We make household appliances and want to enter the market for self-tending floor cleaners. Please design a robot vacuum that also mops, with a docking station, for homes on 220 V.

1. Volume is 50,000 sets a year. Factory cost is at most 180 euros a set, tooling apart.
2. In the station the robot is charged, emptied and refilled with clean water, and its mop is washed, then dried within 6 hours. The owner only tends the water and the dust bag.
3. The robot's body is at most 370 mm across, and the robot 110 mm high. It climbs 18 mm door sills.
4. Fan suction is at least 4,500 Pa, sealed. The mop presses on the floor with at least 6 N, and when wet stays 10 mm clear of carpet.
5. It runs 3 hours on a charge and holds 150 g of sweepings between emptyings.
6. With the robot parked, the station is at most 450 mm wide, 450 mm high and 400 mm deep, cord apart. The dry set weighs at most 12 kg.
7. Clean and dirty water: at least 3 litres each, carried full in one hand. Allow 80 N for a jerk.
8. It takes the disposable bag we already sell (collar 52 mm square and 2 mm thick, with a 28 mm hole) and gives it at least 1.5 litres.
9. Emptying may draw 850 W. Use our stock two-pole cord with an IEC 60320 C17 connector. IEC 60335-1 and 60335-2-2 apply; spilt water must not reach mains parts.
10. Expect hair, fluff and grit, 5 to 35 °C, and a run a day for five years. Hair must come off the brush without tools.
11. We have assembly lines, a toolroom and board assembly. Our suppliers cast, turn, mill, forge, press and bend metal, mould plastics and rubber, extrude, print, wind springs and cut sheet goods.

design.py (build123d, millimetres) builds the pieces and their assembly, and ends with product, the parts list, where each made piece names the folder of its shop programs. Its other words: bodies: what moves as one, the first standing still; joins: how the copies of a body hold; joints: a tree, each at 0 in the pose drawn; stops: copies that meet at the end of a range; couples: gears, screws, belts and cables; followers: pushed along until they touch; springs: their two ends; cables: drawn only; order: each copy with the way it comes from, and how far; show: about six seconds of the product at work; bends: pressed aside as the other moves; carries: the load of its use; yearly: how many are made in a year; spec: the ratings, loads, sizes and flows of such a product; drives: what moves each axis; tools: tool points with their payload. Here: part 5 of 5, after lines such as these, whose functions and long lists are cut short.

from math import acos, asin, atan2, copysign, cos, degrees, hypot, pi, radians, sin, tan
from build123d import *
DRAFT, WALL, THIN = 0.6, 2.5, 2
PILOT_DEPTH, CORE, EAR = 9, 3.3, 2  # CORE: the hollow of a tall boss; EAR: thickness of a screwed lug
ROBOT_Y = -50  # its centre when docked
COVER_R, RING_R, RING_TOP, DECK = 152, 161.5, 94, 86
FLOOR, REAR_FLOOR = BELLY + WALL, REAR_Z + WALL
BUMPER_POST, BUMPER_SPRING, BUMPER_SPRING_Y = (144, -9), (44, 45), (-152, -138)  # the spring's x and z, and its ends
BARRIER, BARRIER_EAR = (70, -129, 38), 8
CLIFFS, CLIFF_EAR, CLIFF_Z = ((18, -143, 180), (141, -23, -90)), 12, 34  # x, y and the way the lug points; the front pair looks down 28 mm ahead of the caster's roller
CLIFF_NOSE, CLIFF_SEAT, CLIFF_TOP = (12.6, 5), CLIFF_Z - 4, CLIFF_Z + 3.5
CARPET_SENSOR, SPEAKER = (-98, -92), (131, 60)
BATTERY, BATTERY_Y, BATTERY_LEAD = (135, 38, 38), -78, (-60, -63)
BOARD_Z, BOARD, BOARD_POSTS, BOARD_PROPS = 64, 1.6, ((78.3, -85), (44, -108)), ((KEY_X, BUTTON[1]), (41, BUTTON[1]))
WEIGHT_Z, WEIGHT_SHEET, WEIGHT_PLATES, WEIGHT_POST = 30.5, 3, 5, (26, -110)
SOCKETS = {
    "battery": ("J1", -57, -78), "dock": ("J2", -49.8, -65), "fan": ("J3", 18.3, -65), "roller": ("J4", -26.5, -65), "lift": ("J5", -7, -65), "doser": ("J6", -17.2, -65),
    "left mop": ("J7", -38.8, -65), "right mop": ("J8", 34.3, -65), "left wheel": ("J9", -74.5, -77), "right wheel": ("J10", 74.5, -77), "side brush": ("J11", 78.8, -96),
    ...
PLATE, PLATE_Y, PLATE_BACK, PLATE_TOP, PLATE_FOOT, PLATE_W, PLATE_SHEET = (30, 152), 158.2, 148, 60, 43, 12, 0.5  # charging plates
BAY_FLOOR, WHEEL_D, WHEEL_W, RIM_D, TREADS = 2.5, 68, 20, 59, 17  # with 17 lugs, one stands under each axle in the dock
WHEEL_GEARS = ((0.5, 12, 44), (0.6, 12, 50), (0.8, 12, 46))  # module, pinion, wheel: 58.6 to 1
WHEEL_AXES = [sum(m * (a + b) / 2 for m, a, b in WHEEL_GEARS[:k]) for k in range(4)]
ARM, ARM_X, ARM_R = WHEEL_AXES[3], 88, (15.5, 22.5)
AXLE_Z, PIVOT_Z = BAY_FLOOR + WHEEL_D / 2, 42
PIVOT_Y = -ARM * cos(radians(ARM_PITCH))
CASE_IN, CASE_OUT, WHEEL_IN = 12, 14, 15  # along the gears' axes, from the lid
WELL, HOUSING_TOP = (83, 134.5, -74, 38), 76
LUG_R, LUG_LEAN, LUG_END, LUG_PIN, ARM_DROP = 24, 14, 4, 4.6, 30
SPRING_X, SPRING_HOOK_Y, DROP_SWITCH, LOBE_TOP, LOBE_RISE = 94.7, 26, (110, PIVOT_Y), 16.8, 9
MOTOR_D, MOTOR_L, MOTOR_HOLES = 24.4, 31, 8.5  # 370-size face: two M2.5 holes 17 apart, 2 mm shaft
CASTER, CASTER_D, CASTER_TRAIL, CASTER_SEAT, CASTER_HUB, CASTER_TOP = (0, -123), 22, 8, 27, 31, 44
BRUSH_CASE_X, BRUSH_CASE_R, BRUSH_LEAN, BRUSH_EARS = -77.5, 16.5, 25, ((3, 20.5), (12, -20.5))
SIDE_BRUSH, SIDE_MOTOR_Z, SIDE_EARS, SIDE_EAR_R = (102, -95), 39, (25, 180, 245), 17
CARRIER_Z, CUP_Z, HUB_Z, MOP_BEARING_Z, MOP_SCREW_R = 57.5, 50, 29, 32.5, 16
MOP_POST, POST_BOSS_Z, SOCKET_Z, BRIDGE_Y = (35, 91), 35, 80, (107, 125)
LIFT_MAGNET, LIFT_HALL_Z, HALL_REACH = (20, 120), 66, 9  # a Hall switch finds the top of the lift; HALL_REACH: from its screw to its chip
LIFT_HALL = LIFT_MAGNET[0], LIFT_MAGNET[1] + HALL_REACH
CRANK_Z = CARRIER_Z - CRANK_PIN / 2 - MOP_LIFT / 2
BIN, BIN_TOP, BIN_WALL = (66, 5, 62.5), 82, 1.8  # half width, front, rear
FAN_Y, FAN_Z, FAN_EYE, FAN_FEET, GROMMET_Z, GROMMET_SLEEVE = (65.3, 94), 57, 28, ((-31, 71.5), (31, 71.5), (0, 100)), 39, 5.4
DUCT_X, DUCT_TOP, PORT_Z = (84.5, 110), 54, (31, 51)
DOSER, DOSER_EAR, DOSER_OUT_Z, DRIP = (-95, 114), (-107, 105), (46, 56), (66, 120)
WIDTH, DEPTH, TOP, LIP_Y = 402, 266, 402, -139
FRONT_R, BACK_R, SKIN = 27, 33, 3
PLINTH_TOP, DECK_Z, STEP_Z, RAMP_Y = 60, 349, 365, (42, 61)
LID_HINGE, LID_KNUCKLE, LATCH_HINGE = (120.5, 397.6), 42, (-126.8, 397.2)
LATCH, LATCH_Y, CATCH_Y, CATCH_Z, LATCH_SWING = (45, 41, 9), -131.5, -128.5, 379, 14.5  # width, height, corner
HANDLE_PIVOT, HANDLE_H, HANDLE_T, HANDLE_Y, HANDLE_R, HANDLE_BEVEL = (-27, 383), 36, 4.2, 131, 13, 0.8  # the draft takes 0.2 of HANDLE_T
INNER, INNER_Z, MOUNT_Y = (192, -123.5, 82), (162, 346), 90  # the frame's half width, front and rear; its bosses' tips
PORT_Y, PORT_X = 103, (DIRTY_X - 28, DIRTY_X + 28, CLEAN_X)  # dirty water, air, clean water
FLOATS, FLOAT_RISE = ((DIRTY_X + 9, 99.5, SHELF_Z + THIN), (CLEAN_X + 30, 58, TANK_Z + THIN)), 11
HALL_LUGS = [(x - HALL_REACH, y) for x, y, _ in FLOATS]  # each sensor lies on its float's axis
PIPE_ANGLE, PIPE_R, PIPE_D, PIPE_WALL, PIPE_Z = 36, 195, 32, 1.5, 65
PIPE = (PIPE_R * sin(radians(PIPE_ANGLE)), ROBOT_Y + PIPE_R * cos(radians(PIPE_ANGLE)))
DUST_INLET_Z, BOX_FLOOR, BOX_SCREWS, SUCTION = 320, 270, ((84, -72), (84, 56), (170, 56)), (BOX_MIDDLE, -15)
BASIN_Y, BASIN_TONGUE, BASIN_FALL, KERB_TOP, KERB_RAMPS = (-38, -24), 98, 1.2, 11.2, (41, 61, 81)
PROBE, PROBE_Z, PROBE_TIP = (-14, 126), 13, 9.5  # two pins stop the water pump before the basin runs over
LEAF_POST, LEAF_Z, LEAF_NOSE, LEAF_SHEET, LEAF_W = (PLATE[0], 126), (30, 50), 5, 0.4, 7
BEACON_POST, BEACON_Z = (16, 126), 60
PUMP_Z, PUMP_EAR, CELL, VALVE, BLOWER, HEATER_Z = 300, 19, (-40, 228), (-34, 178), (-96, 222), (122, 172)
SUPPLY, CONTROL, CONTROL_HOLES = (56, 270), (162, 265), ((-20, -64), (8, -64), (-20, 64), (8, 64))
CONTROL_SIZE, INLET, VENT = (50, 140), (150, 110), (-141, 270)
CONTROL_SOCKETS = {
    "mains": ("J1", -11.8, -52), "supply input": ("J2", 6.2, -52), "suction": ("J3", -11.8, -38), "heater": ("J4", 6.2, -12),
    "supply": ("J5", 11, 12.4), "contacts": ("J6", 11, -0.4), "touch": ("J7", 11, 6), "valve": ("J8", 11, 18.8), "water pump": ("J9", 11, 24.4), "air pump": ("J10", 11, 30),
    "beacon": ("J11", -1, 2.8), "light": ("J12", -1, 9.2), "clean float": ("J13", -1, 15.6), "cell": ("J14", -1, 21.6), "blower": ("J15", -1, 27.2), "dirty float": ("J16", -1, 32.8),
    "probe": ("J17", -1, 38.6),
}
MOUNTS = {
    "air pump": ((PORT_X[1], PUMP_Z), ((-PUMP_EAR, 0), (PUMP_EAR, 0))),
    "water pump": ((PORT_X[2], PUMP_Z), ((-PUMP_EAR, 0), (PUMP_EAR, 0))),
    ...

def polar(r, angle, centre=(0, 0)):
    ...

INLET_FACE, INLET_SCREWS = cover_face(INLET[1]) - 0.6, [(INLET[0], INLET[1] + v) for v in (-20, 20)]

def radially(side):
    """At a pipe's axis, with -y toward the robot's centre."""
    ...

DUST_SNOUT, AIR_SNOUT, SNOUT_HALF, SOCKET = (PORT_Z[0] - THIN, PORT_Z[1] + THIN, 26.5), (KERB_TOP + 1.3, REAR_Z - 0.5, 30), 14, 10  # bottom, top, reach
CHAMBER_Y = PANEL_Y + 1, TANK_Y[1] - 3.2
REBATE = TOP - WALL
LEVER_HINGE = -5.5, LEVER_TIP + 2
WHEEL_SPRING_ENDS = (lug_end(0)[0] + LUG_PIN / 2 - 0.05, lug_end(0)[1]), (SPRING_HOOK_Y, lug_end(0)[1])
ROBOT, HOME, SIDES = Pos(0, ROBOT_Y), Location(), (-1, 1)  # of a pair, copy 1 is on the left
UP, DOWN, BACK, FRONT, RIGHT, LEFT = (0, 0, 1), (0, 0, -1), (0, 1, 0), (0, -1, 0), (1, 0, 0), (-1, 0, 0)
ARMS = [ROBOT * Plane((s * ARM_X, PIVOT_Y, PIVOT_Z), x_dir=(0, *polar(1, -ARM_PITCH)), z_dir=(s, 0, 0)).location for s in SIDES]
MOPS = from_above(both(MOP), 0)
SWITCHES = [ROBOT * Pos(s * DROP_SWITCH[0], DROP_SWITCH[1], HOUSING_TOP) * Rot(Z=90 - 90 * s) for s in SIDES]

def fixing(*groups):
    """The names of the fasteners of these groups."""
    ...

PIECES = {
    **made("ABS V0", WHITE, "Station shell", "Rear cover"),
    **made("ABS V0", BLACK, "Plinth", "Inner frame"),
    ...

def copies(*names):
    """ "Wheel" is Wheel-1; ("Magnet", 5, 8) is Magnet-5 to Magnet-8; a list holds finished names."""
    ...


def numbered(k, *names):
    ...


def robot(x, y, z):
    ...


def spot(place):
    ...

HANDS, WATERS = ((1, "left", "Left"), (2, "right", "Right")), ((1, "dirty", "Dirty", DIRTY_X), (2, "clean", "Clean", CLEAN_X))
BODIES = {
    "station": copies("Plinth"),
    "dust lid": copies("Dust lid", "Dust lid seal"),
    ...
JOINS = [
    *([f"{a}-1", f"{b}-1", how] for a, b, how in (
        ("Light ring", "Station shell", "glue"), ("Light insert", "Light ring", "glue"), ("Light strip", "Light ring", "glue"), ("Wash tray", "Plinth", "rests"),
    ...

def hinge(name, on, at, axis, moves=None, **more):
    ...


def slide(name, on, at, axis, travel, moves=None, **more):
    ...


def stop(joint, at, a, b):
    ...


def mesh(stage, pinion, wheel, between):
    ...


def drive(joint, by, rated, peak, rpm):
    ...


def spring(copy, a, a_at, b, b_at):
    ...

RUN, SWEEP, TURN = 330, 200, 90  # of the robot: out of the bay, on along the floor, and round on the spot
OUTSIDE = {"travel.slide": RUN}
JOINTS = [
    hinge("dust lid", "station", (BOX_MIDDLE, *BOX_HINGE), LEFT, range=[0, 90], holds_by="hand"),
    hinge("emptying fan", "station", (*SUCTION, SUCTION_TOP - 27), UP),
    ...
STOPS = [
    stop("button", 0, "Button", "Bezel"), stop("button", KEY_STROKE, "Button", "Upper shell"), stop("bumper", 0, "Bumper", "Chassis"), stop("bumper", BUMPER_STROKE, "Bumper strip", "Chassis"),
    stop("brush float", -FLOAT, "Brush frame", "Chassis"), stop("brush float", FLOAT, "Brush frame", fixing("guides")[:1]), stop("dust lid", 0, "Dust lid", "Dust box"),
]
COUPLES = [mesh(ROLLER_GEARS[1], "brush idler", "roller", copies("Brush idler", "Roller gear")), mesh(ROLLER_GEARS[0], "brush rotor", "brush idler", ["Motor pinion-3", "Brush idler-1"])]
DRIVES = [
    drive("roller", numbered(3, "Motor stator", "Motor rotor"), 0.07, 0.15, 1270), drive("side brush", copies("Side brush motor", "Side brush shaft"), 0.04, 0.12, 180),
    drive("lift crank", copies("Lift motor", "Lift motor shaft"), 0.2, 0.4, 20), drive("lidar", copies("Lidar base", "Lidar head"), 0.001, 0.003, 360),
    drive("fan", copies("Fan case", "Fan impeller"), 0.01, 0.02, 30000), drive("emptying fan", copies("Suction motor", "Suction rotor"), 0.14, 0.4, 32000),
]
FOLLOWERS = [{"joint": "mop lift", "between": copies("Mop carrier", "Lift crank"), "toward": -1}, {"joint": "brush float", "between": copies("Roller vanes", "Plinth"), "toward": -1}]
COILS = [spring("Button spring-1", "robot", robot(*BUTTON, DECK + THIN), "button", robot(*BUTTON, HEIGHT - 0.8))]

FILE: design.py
for (k, side, Side), s in zip(HANDS, SIDES):
    arm, place = f"{side} arm", ARMS[k - 1]
    BODIES.update({
        arm: [f"{Side} arm-1", *numbered(k, "Arm lid", "Motor stator", "Gear pin", "Wheel bush"), *fixing(f"{side} lid", f"{side} motor", f"{side} pin")],
        f"{side} rotor": numbered(k, "Motor rotor", "Motor pinion"), f"{side} first gear": numbered(k, "First gear"), f"{side} second gear": numbered(k, "Second gear"), f"{side} drop lever": numbered(k, "Drop lever"),
        f"{side} wheel": [*numbered(k, "Output gear", "Wheel", "Tyre"), *fixing(f"{side} wheel")],
        f"{side} mop": [*numbered(k, "Mop motor shaft", "Mop spindle", "Mop bearing inner", "Mop disc", "Mop pad"), f"Magnet-{8 + k}", *fixing(f"{side} stem")],
    })
    JOINS += [[*numbered(k, a, b), how] for a, b, how in (("Motor pinion", "Motor rotor", "press"), ("Tyre", "Wheel", "overmould"), ("Mop spindle", "Mop motor shaft", "press"),
                                                          ("Mop bearing inner", "Mop spindle", "press"), ("Mop pad", "Mop disc", "glue"))]  # the pad clings to a glued hook tape and peels off
    JOINS += [[copy, f"{Side} arm-1", "press"] for copy in (*numbered(k, "Wheel bush", "Gear pin"), *fixing(f"{side} pin"))]
    JOINS += [[f"Magnet-{8 + k}", f"Mop spindle-{k}", "press"], [f"Magnet-{8 + k}", *fixing(f"{side} stem"), "magnet"]]
    JOINTS += [
        hinge(f"{side} suspension", "robot", spot(place), LEFT, arm, range=[0, ARM_DROP], lifted=True, after=OUTSIDE),
        *(hinge(f"{side} {name}", arm, spot(place * Pos(x, 0, CASE_IN)), RIGHT) for name, x in zip(("rotor", "first gear", "second gear", "wheel"), WHEEL_AXES)),
        hinge(f"{side} mop", "mop carrier", spot(MOPS[k - 1] * Pos(Z=MOP_BEARING_Z)), (0, 0, s)),
        hinge(f"{side} drop lever", "robot", spot(SWITCHES[k - 1] * Pos(LEVER_HINGE[0], 0, LEVER_HINGE[1])), (0, s, 0), range=[0, 8.5]),
    ]
    FOLLOWERS += [{"joint": f"{side} drop lever", "between": [f"Drop lever-{k}", f"{Side} arm-1"], "toward": 1}]
    STOPS += [stop(f"{side} suspension", angle, f"{Side} arm", f"{Side} housing") for angle in (0, ARM_DROP)]
    train = (("rotor", "Motor pinion"), ("first gear", "First gear"), ("second gear", "Second gear"), ("wheel", "Output gear"))
    COUPLES += [mesh(stage, f"{side} {a[0]}", f"{side} {b[0]}", numbered(k, a[1], b[1])) for stage, a, b in zip(WHEEL_GEARS, train, train[1:])][::-1]
    DRIVES += [drive(f"{side} wheel", numbered(k, "Motor stator", "Motor rotor"), 0.35, 0.9, 85), drive(f"{side} mop", numbered(k, "Mop motor", "Mop motor shaft"), 0.15, 0.4, 180)]
    COILS += [
        spring(f"Wheel spring-{k}", arm, robot(s * SPRING_X, *WHEEL_SPRING_ENDS[0]), "robot", robot(s * SPRING_X, *WHEEL_SPRING_ENDS[1])),
        spring(f"Bumper spring-{k}", "bumper", robot(s * BUMPER_SPRING[0], BUMPER_SPRING_Y[0], BUMPER_SPRING[1]), "robot", robot(s * BUMPER_SPRING[0], BUMPER_SPRING_Y[1], BUMPER_SPRING[1])),
        spring(f"Mop spring-{k}", "mop carrier", robot(s * MOP_POST[0], MOP_POST[1], CARRIER_Z + WALL), "robot", robot(s * MOP_POST[0], MOP_POST[1], DECK)),
    ]

for k, water, Water, x in WATERS:
    holder, pivots = f"{water} tank", copies(("Pivot pin", 2 * k - 1, 2 * k))
    BODIES.update({
        holder: [f"{Water} tank-1", *pivots, f"Check valve-{k}", *fixing(f"{water} hinge", f"{water} float"), *(copies("Intake hose", "Strainer") if water == "clean" else copies("Duckbill"))],
        f"{water} lid": copies(f"{Water} lid", f"{Water} lid seal"), f"{water} latch": [f"Latch-{k}", *fixing(f"{water} latch")],
        f"{water} handle": copies(f"{Water} handle"), f"{water} float": numbered(k, "Float", "Float magnet"),
    })
    JOINS += [[f"{Water} lid seal-1", f"{Water} lid-1", "glue"], [*numbered(k, "Float magnet", "Float"), "press"], [f"Check valve-{k}", f"{Water} tank-1", "press"], *([pin, f"{Water} tank-1", "weld"] for pin in pivots),
              *([pin, f"{Water} tank-1", "press"] for pin in fixing(f"{water} hinge")), *([pin, f"Latch-{k}", "press"] for pin in fixing(f"{water} latch"))]
    JOINTS += [
        slide(holder, "station", (x, 0, DECK_Z), UP, (0, 220), comes_out=True),
        hinge(f"{water} handle", holder, (x, *HANDLE_PIVOT), RIGHT, range=[0, 90], holds_by="hand"),
        hinge(f"{water} lid", holder, (x, *LID_HINGE), LEFT, range=[0, 90], holds_by="hand", after={f"{water} latch": LATCH_SWING}),
        hinge(f"{water} latch", f"{water} lid", (x, *LATCH_HINGE), LEFT, range=[0, LATCH_SWING], holds_by=[f"Latch-{k}", f"{Water} tank-1"]),
        slide(f"{water} float", holder, FLOATS[k - 1], UP, (0, FLOAT_RISE), holds_by="load"),
    ]
    STOPS += [stop(f"{water} handle", 90, f"{Water} handle", f"{Water} tank"), stop(f"{water} float", 0, ("Float", k), f"{Water} tank"), stop(f"{water} float", FLOAT_RISE, ("Float", k), fixing(f"{water} float"))]


# ---------------------------------------------------------------- order of assembly
def put(way, travel, *steps):
    """One step for each entry; the copies of an entry go in together, and a name with @ is a group."""
    return [{"put": [step] if str(step).startswith("@") else copies(step), "from": list(way), "travel": travel} for step in steps]


def group(name, first, *steps):
    return [{"group": name, "steps": [{"put": copies(first)}, *(step for listed in steps for step in listed)]}]


def pushed_on(*names):
    """Hoses are bent into place and pushed on their nipples; "threaded" stands for that"""
    return [{"put": copies(name), "in_place": "threaded"} for name in names]


def wheel_module(k, side, Side, out, inward):
    return [
        *group(f"{side} wheel", ("Wheel", k), put(out, 25, ("Tyre", k))),  # the tyre is moulded in place
        *group(f"{side} arm", f"{Side} arm", put(out, 50, ("Wheel bush", k), numbered(k, "Motor stator", "Motor rotor")),
               put(inward, 40, fixing(f"{side} motor"), ("Motor pinion", k), [f"Gear pin-{k}", *fixing(f"{side} pin")], ("Output gear", k), ("First gear", k), ("Second gear", k), ("Arm lid", k)),
               put(out, 50, fixing(f"{side} lid"), f"@{side} wheel", fixing(f"{side} wheel"))),
    ]


def mop(k, side):
    return group(f"{side} mop", ("Mop disc", k), put(UP, 15, fixing(f"{side} stem")), put(DOWN, 10, ("Mop pad", k)))


def pins(names, travel=40):
    return put(LEFT, travel, names[:1]) + put(RIGHT, travel, names[1:])


def water_tank(k, water, Water):
    inside = group("intake", "Intake hose", put(DOWN, 12, "Strainer")) if water == "clean" else []
    return [
        *group(f"{water} lid", f"{Water} lid", put(DOWN, 20, f"{Water} lid seal")), *group(f"{water} float", ("Float", k), put(DOWN, 10, ("Float magnet", k))), *inside,
        *group(f"{water} tank", f"{Water} tank", put(DOWN, 20, ("Check valve", k)), put(UP, 250, f"@{water} float", fixing(f"{water} float"), "@intake" if inside else "Duckbill"), put(BACK, 200, f"{Water} handle"),
               pins(numbered(2 * k, "Pivot pin") + numbered(2 * k - 1, "Pivot pin"), 12), put(UP, 50, f"@{water} lid"),
               [{"put": [pin], "path": [[13.5 * s, 0, 0], [0, 0, -45]]} for pin, s in zip(fixing(f"{water} hinge"), SIDES)], put(FRONT, 20, ("Latch", k)), pins(fixing(f"{water} latch"))),
    ]


ORDER = [
    *wheel_module(*HANDS[0], LEFT, RIGHT), *wheel_module(*HANDS[1], RIGHT, LEFT), *mop(*HANDS[0][:2]), *mop(*HANDS[1][:2]),
    *group("caster", "Caster fork", put(DOWN, 45, "Caster stem", "Caster roller"), put(RIGHT, 30, "Caster axle")),
    *group("brush drive", "Brush gear case", put(RIGHT, 50, "Roller bush", numbered(3, "Motor stator", "Motor rotor")),
           put(LEFT, 40, fixing("brush motor"), ("Motor pinion", 3), fixing("brush pin"), "Brush idler", "Roller gear", "Brush gear lid", fixing("brush lid"))),
    *group("roller", "Roller core", put(RIGHT, 140, "Roller vanes"), put(RIGHT, 20, copies("Roller bearing outer", "Roller bearing inner"), "Roller cap")),  # the vanes are moulded in place
    *group("brush unit", "Brush frame", put(LEFT, 50, "@brush drive"), put(RIGHT, 160, fixing("brush case"), "@roller"), put(DOWN, 20, "Brush guard", "Scraper"), put(BACK, 10, "Throat seal")),
    *group("side brush", "Brush hub", put(DOWN, 10, ("Bristle tuft", 1, 3))),
    *group("mop carrier", "Mop carrier", put(UP, 20, ("Mop bush", 3, 4), ("Magnet", 11)), put(DOWN, 20, ("Mop bush", 1, 2), *(numbered(k, "Mop bearing outer", "Mop bearing inner") for k in (1, 2))), put(UP, 40, ("Mop spindle", 1, 2)), put(DOWN, 20, ("Magnet", 9, 10), ("Lip seal", 1, 2)),
           put(UP, 30, *(numbered(k, "Mop motor", "Mop motor shaft") for k in (1, 2))), put(DOWN, 30, fixing("mop motors"))),
    *group("lift", copies("Lift motor", "Lift motor shaft"), put(FRONT, 15, "Lift crank")),
    *group("fan", copies("Fan case", "Fan impeller"), put(UP, 50, ("Grommet", 1, 3), ("Grommet sleeve", 1, 3)), put(FRONT, 10, ("Duct seal", 2))),
    *group("water tank", "Water tank", put(UP, 10, "Water tank lid")),
    *group("filter", "Filter", put(BACK, 10, "Filter seal")),
    *group("duct", "Emptying duct", put(LEFT, 10, "Mouth seal")),
    *group("button", "Button", put(DOWN, 10, ("Key pad", 1, 2))),
    *group("bin", "Bin", [{"put": ["Inlet flap-1"], "path": [[0, 5, 0], [0, 0, 50]]}], put(UP, 55, "@filter", "Bin lid"), put(RIGHT, 5, "Emptying flap")),
    *group("bumper", "Bumper", put(BACK, 30, "Sensor window"), put(UP, 25, "Visor")),
    *group("upper shell", "Upper shell", put(UP, 30, ("Magnet", 1, 4), "Button spring", "@button", "Bezel"), put(DOWN, 60, ("Infrared sensor", 1, 2), fixing("side sensors"))),
    *group("top cover", "Top cover", put(DOWN, 10, ("Magnet", 5, 8))),
    *group("battery", "Battery", put(UP, 5, "Battery pad")),
    *group("robot", "Chassis", put(DOWN, 50, "@caster"), put(FRONT, 8, "Caster clip"),
           put(UP, 90, copies(("Cliff sensor", 1, 4), ("Light barrier", 1, 2), "Carpet sensor", "Speaker", ("Mop post", 1, 2), ("Charging plate", 1, 2)), "@duct", fixing("cliffs", "barriers", "plates"),
               *(("Weight plate", k + 1) for k in range(WEIGHT_PLATES)), fixing("weight"),
               "@left arm", "@right arm", copies("Left housing", "Right housing"), fixing("left housing", "right housing"), ("Wheel spring", 1, 2),
               *(numbered(k, "Drop switch", "Drop lever") for k in (1, 2)), fixing("switches"),
               "@brush unit", fixing("guides"), copies("Side brush motor", "Side brush shaft"), fixing("side motor"), "@lift", fixing("lift motor"), "@fan", fixing("fan"), "@mop carrier", ("Mop spring", 1, 2),
               ("Hall sensor", 3), fixing("lift hall"), "@water tank", "Dosing pump", copies("Refill valve", "Refill seat"), fixing("water tank", "doser", "refill")),
           pushed_on("Fill hose", "Feed hose", "Left drip hose", "Right drip hose"),
           put(UP, 90, "Obstacle sensor", fixing("eye"), copies("Lidar base", "Lidar head"), fixing("lidar"), "Main board", fixing("board"), "@bumper", ("Bumper spring", 1, 2)),
           put(DOWN, 70, "Bumper strip", fixing("strip"), "@battery", "Bottom cover", fixing("door")), put(UP, 80, "@upper shell"),
           put(DOWN, 70, fixing("upper shell"), "@side brush", fixing("side hub"), "@left mop", "@right mop"), put(UP, 70, "@bin", "@top cover")),
    *group("dust nozzle", "Dust nozzle", put((*polar(1, -90 - PIPE_ANGLE), 0), 10, "Dust port seal")),
    *group("elbow", "Dust elbow", put(FRONT, 10, "Duct seal")),
    *group("liner", "Bay liner", put(BACK, 40, ("Nozzle", 1, 3))),
    *group("shell", "Station shell", put(BACK, 20, "Light ring", "Light strip"), put(FRONT, 10, "Light insert"), put(UP, 30, ("Port seal", 1, 3)), put(DOWN, 30, "Hall sensor", fixing("shell hall"))),
    *group("frame", "Inner frame", put(DOWN, 40, ("Hall sensor", 2), fixing("frame hall"))),
    *group("touch panel", "Touch panel", put(DOWN, 5, "Touch board")),
    *group("dust box", "Dust box", put(FRONT, 10, "Dust plate"), put(UP, 160, "Relief valve"), [{"put": ["Duct seal-3"], "path": [[0, -15, 0], [0, 0, 110]]}]),
    *group("dust lid", "Dust lid", put(DOWN, 10, "Dust lid seal")),
    *group("rear cover", "Rear cover", put(BACK, 30, "Mains inlet", fixing("inlet"))),
    *(step for k, water, Water, _ in WATERS for step in water_tank(k, water, Water)),
    {"put": copies("Plinth")},
    *put(UP, 130, copies(("Leaf contact", 1, 2), "Beacon", "Level probe", "Air nozzle"), fixing("leaves", "beacon", "probe"), "@dust nozzle", "@liner", fixing("liner")),
    *put(UP, 300, "@frame", fixing("legs"), "Motor mount", copies("Suction motor", "Suction rotor"), "Suction seal", copies("Dust pipe", "Air pipe"), "@elbow", "Heater", "Blower"),
    *put(BACK, 60, copies("Air pump", "Water pump", "Electrolysis cell", "Changeover valve", "Power supply", "Control board"), fixing(*MOUNTS)),
    *pushed_on("Pump hose", "Vent hose", "Cell hose", "Refill hose", "Left wash hose", "Right wash hose"),
    *put(UP, 330, ("Port hose", 1, 2), "@shell", fixing("shell")), *pushed_on("Drain hose"),
    *put(UP, 150, "@dust box", fixing("dust box"), "@touch panel", "Motor filter", "Dust bag", "@dust lid"), *pins(copies(("Dust lid pin", 1, 2))),
    *put(BACK, 60, "@rear cover", fixing("rear cover")), {"put": ["Wash tray-1"], "path": [[0, 0, KERB_TOP - BAY_FLOOR + 0.3], [0, -260, 0]]},
    *put(UP, 250, "@dirty tank", "@clean tank"), *put(FRONT, RUN, "@robot"),
]


# ---------------------------------------------------------------- cables
def cable(d, colours, body, *corners):
    """Straight runs between corners that are bent at three diameters and a little more. A corner's fourth entry is the body that carries it.
    One colour is a wire or a sheathed cord; two are a loom of two strands side by side, the feed with its signals and the return."""
    points = [Vector(*c[:3]) + Vector(0, ROBOT_Y * (body == "robot"), 0) for c in corners]
    ways = [(b - a).normalized() for a, b in zip(points, points[1:])]
    through = [(corners[0], points[0], ways[0])]
    for corner, point, into, out in zip(corners[1:], points[1:], ways, ways[1:]):
        back = 3.1 * d * max(tan(radians(into.get_angle(out)) / 2), 0.35)
        through += [(corner, point - into * back, into), (corner, point + out * back, out)]
    through.append((corners[-1], points[-1], ways[-1]))
    strands = [(colours, d, 0)] if " " not in colours else [(colour, round(0.55 * d, 1), s) for colour, s in zip(colours.split(), SIDES)]

    def aside(k, way):
        """The strands part at their terminals."""
        across = lambda v: v - way * way.dot(v)
        return across(Vector(1, 1, 1)) * 0.2 * d if 1 < k < len(through) - 2 else across(Vector(RIGHT if abs(way.X) < 0.7 else BACK)).normalized() * (0.28 * d + 1)

    return [{"d": wire, "finish": colour + " rubber", "through": [[(*c, body)[3], [round(v, 2) for v in p + aside(k, way) * side], [round(v, 3) for v in way]] for k, (c, p, way) in enumerate(through)]}
            for colour, wire, side in strands]


PLUG_Z, PACK_PLUG_Z, LOOM_Z, LOW_LOOM_Z, LOOM_Y = BOARD_Z + BOARD + 2.4, BOARD_Z + BOARD + 4.9, 80.4, 76.8, 86


def lead(socket, d, colour, level, *corners, pin=0):
    """From a socket of the main board: up to a level, or straight out of the board's edge if that is None. A corner's x of None is the socket's."""
    _, x, y = SOCKETS[socket]
    corners = [(x + pin if u is None else u, *rest) for u, *rest in corners]
    return cable(d, colour, "robot", (x + pin, y, PLUG_Z), *([(x + pin, y, level)] if level else []), *(c if len(c) > 2 else (*c, level) for c in corners))


def back_lead(socket, d, colour, *corners, y=LOOM_Y, pin=0):
    """From a socket of the control board, round its edge and in front of the dust pipe; a corner (x, z) lies on the frame's back."""
    _, u, v = CONTROL_SOCKETS[socket]
    x, z, edge, crest = CONTROL[0] - u + pin, CONTROL[1] + v, CONTROL[0] - CONTROL_SIZE[0] / 2 - 1.4 - d / 2, MOUNT_Y + (14 if u > 8 else 21)
    return cable(d, colour, "station", (x, MOUNT_Y + 4, z), (x, crest, z), (edge, crest, z), (edge, y, z), *((c[0], y, c[1] or z) if len(c) == 2 else c for c in corners))


def mains_lead(socket, crest, *corners):
    _, u, v = CONTROL_SOCKETS[socket]
    return cable(4, "black", "station", *((CONTROL[0] - u, y, CONTROL[1] + v) for y in (MOUNT_Y + 4, crest)), *corners)


LOOMS = [
    *(line for side, s in zip(("left", "right"), SIDES) for line in (
        lead(f"{side} wheel", 2.5, "red black", 79.5, (s * 120, -69), (s * 143, PIVOT_Y), (s * 143, PIVOT_Y, PIVOT_Z + 5), (s * (ARM_X + CASE_OUT + MOTOR_L), PIVOT_Y, PIVOT_Z + 5, f"{side} arm")),
        lead(f"{side} drop", 1.6, "white black", 83.2, (s * 107, PIVOT_Y), (s * 107, PIVOT_Y, HOUSING_TOP + EAR)),
        lead(f"{side} cliff", 1.6, "grey black", LOOM_Z, (s * CLIFFS[1][0], CLIFFS[1][1]), (s * CLIFFS[1][0], CLIFFS[1][1], CLIFF_TOP)),
        lead(f"{side} front cliff", 1.6, "grey black", None, (None, -136.5, PLUG_Z), (None, -136.5, 53), (s * 38, -138, 51), (s * 22, -140.6, 51), (s * 22, -140.6, CLIFF_TOP)),
        lead(f"{side} barrier", 1.6, "white black", None, (s * 58, -137, PLUG_Z), (s * 58, -137, 44), (s * (BARRIER[0] - 5.5), BARRIER[1], 44)),
        lead(f"{side} mop", 2.5, "red black", LOW_LOOM_Z, (None, -42), (s * 71, -5), (s * 71, 8), (s * 71, 28, 70, "mop carrier"), (s * 71, 52, 78, "mop carrier"), (s * 71, 71.3, 78, "mop carrier")))),
    # The pack's lead (minus, thermistor, plus) lies in a loop, which is drawn down through the door when the pack is changed
    *(cable(d, colour, "robot", (x, -72, PACK_PLUG_Z), (x, -108, PACK_PLUG_Z), (x, -108, 83), (end, BATTERY_LEAD[1], 83), (end, BATTERY_LEAD[1], FLOOR + BATTERY[2] - 1.5))
      for d, colour, s in ((2, "black", -1), (1.2, "white", 0), (2, "red", 1)) for x, end in [(SOCKETS["battery"][1] + 4 * s, BATTERY_LEAD[0] + 2 * s)]),
    lead("roller", 2.5, "red black", 80, (None, -41), (None, -41, 58, "brush unit"), (BRUSH_CASE_X + CASE_OUT + MOTOR_L, -41, 58, "brush unit")),
    lead("fan", 3, "red black", 80, (None, -30), (75, -1), (75, 54), (82, 72), (82, 107), (32, 107), (12, 107, 66), (12, FAN_Y[1], 66), pin=-2.5),
    lead("lift", 2, "red black", LOOM_Z, (None, -24), (-76, -1), (-76, 54), (-80.5, 70), (-80.5, 100), (-56, 126), (-15, 153), (-15, 153, CRANK_Z), (-6, 153, CRANK_Z)),
    lead("doser", 1.6, "blue black", LOOM_Z, (None, -28), (-78.5, -4), (-78.5, 53), (-82.8, 69), (-82.8, 100), DOSER, (*DOSER, 69)),
    lead("lift home", 1.6, "white black", 77.2, (None, -40), (20, -30), (77, -4), (77, 52), (84, 70), (84, 105), (56, 119), (LIFT_HALL[0], 119), (LIFT_HALL[0], 119, LIFT_HALL_Z + 5.1)),
    lead("side brush", 2, "red black", None, (SIDE_BRUSH[0] - 11, SIDE_BRUSH[1], 66)),
    lead("lidar", 2, "grey black", None, (-19, SOCKETS["lidar"][2], PLUG_Z)),
    lead("eye", 2, "grey black", None, (39, -139, PLUG_Z), (34, -148, 57), (25, -148, 57)),
    lead("carpet", 1.6, "white black", None, (*CARPET_SENSOR, PLUG_Z), (*CARPET_SENSOR, FLOOR + 11)),
    lead("speaker", 1.6, "blue black", 78, (None, -45), (110, -10), (118, 20), SPEAKER, (*SPEAKER, REAR_FLOOR + 7)),
    lead("wall sensor", 1.6, "grey black", LOOM_Z, (None, -50), (120, -15), (154, -4), (154, -4, 68), (154, 6, 68)),
    lead("dock receiver", 1.6, "grey black", LOOM_Z, (None, -40), (79, -6), (79, 52), (85.5, 70), (85.5, 108), (56, 128), (16, 156), (16, 156, 68), (6, 156, 68)),
    lead("dock", 1.6, "red", LOOM_Z, (None, -30), (-81, -8), (-81, 52), (-85, 68), (-85, 100), (-60, 127), (-34.5, 150), (-34.5, 150, PLATE_TOP), pin=-1.25),
    lead("dock", 1.6, "black", 74, (None, -54), (60, -54), (80.5, -20), (80.5, 45), (88, 68), (88, 110), (58, 131), (34.5, 150), (34.5, 150, PLATE_TOP), pin=1.25),

    mains_lead("mains", 111, (173.8, 111, 152), (INLET[0], 93, 136), (INLET[0], 93, INLET[1]), (INLET[0], INLET_FACE - 24, INLET[1])),
    mains_lead("suction", 116.5, (173.8, 116.5, 184), (145, 116.5, 184), (145, 50, 184), (140, 12.9, 184)),
    back_lead("supply input", 3.5, "black", (102, 0), (SUPPLY[0] + 34, 96, 221), y=88),
    back_lead("heater", 3.5, "black", (110, 0), (110, 156), (-88, 156), (-101.5, 94.7, 156), y=84.5),
    back_lead("supply", 2.5, "red black", (104, 0), (SUPPLY[0] + 34, 94, 277.4)),
    back_lead("air pump", 2, "red black", (-96, 0), (PORT_X[1], 91, 290)),
    back_lead("water pump", 2, "blue black", (8, 0), (PORT_X[2], 91, 289.4)),
    back_lead("valve", 2, "blue black", (-12, 0), (-12, 200), (-22, MOUNT_Y, 185)),
    back_lead("cell", 2, "red black", (CELL[0], 0), (CELL[0], 255), (CELL[0], MOUNT_Y, 240)),
    back_lead("blower", 2, "red black", (-82, 0), (-82, 255), (-85, MOUNT_Y, 240)),
    back_lead("clean float", 1.6, "white black", (12, 0), (12, 142), (HALL_LUGS[1][0] + 10, HALL_LUGS[1][1], 140), (HALL_LUGS[1][0] + 10, HALL_LUGS[1][1], INNER_Z[0] - 11)),
    back_lead("dirty float", 1.6, "white black", (30, 0), (30, 322), (-127, 322), (-127, HALL_LUGS[0][1], 334), (-127, HALL_LUGS[0][1], STEP_Z - SKIN - 11)),
    back_lead("touch", 1.6, "grey black", (70, 0), (70, 240), (70, -114, 240), (104, -114, 240), (104, -103, 255), (104, -103, REBATE - BOARD), y=86.5),
    back_lead("light", 1.6, "grey black", (97, 0), (97, 148), (20, -60, 148), (0, -125.7, 148), (0, -125.7, 180), y=83.5),
    back_lead("beacon", 1.6, "grey black", (100, 0), (100, 150), (88, 90, 144), (5, 126.5, 140), (5, 126.5, BEACON_Z + 15), y=83.5),
    back_lead("probe", 1.6, "white black", (124, 0), (124, 165), (84, 88, 153), (0, 124, 155), (-22, PROBE[1], 140), (-22, PROBE[1], PROBE_Z + 6), y=83.5),
    back_lead("contacts", 1.6, "red", (103, 0), (103, 150), (90, 92, 147), (0, 127.5, 150), (-33, 127.5, 140), (-33, 128.4, LEAF_Z[0] + LEAF_SHEET), y=83.5, pin=-1.25),
    back_lead("contacts", 1.6, "black", (106, 0), (106, 150), (90, 95, 141), (33, 127.5, 145), (33, 128.4, LEAF_Z[0] + LEAF_SHEET), y=85.5, pin=1.25),
]


def driven(distance, turn, seconds, working=0, **more):
    track = ARM_X + WHEEL_IN + WHEEL_W / 2
    wheels = {f"{side} wheel": degrees(2 * (distance - s * track * radians(turn)) / WHEEL_D) for side, s in zip(("left", "right"), SIDES)}
    tools = {joint: 180 * working * speed for joint, speed in (("left mop", 1), ("right mop", 1), ("side brush", 1), ("roller", 2), ("fan", 3))}
    caster = {"caster": turn, "caster roller": degrees(2 * (distance - CASTER[1] * radians(turn)) / CASTER_D)}
    return {"move": {"travel.slide": distance, "travel.turn": turn, "lidar": 2 * distance + 180 * working, **wheels, **caster, **tools, **more}, "seconds": seconds}


product = {
    "name": "Robot vacuum and mop with station", "yearly": 50000,
    "pieces": PIECES, "bodies": BODIES, "joins": JOINS, "joints": JOINTS, "stops": STOPS, "couples": COUPLES, "drives": DRIVES, "springs": COILS, "followers": FOLLOWERS,
    # Station. Mains 220 V, 3.7 A: fused inlet to the control board, and from there to the power supply, and by a relay to the suction motor (3.6 A).
    #   Heater and charging contacts are off while the suction motor runs.
    #   20 V, 6 A from the power supply, by thin-walled leads of 0.5 mm2: a switch each for the heater (3 A), the charging contacts (1.1 A), air pump, water pump, the valve's wash and refill coils, cell and blower (0.3 A each at most).
    #   The contacts are switched on only while a test current finds the robot's 10k on them. The beacon sends and receives: by it the robot asks for each service.
    #   5 V, 0.4 A from the board's converter: light strip, beacon, touch module, the basin's level probe and the two Hall switches of the floats.
    # Robot. 14.8 V from the pack, 6.5 A at work and 12 A with all drives starting, through a 10 A slow fuse. A charger that runs from the two plates fills the pack, also a flat one.
    #   Behind the shunt and the switch that cuts all drives: fan (2.7 A), roller (0.8 A), wheels and mops (0.4 A each), side brush (0.2 A) and lift (0.1 A).
    #   Each has its own driver, and one cable for supply, speed, direction and tacho. A key, a dropped wheel or a jam opens that switch.
    #   5 V, 2 A from the board's converter, which the start key or the dock wakes: dosing pump and the speaker's amplifier, and by a switch lidar, obstacle, cliff, carpet
    #   and wall sensors, the dock's infrared link, bumper barriers and the lift's Hall switch; 3.3 V: motion controller, navigation module, keys and drop switches.
    "cables": [strand for loom in LOOMS for strand in loom],
    "bends": [*([tuft, other] for tuft in copies(("Bristle tuft", 1, 3)) for other in ("Brush guard-1", "Tyre-2")), ["Scraper-1", "Plinth-1"], ["Throat seal-1", "Bin-1"]],
    "order": ORDER,
    "show": [
        {"light": True, "seconds": 0.3},
        {"move": {"emptying fan": 720}, "seconds": 0.4},
        driven(RUN, 0, 1.6),
        {"move": {"lift crank": 180, "left suspension": 2.5, "right suspension": 2.5}, "seconds": 0.6},
        driven(RUN + SWEEP, 0, 1.7, working=5),
        driven(RUN + SWEEP, TURN, 1.4, working=9),
    ],
    "tools": [{"on": "Bin-1", "at": robot(0, (BIN[1] + BIN[2]) / 2, FAN_Z), "payload_kg": 0.15}],
    "carries": [{"on": copies("Dirty tank", "Clean tank"), "newtons": 80}],
    "spec": {"grams": 4500 + 6000, "size": [WIDTH, None, TOP], "volts": 220, "watts": 850, "run_hours": 3, "hot": {"Heater-1": 70},
             "flows": [{"of": "air", "in": spot(radially(1) * Pos(0, 3 - DUST_SNOUT[2], sum(PORT_Z) / 2)), "out": [PIPE[0], CHAMBER_Y[1], DUST_INLET_Z], "bore": 19}]},
}
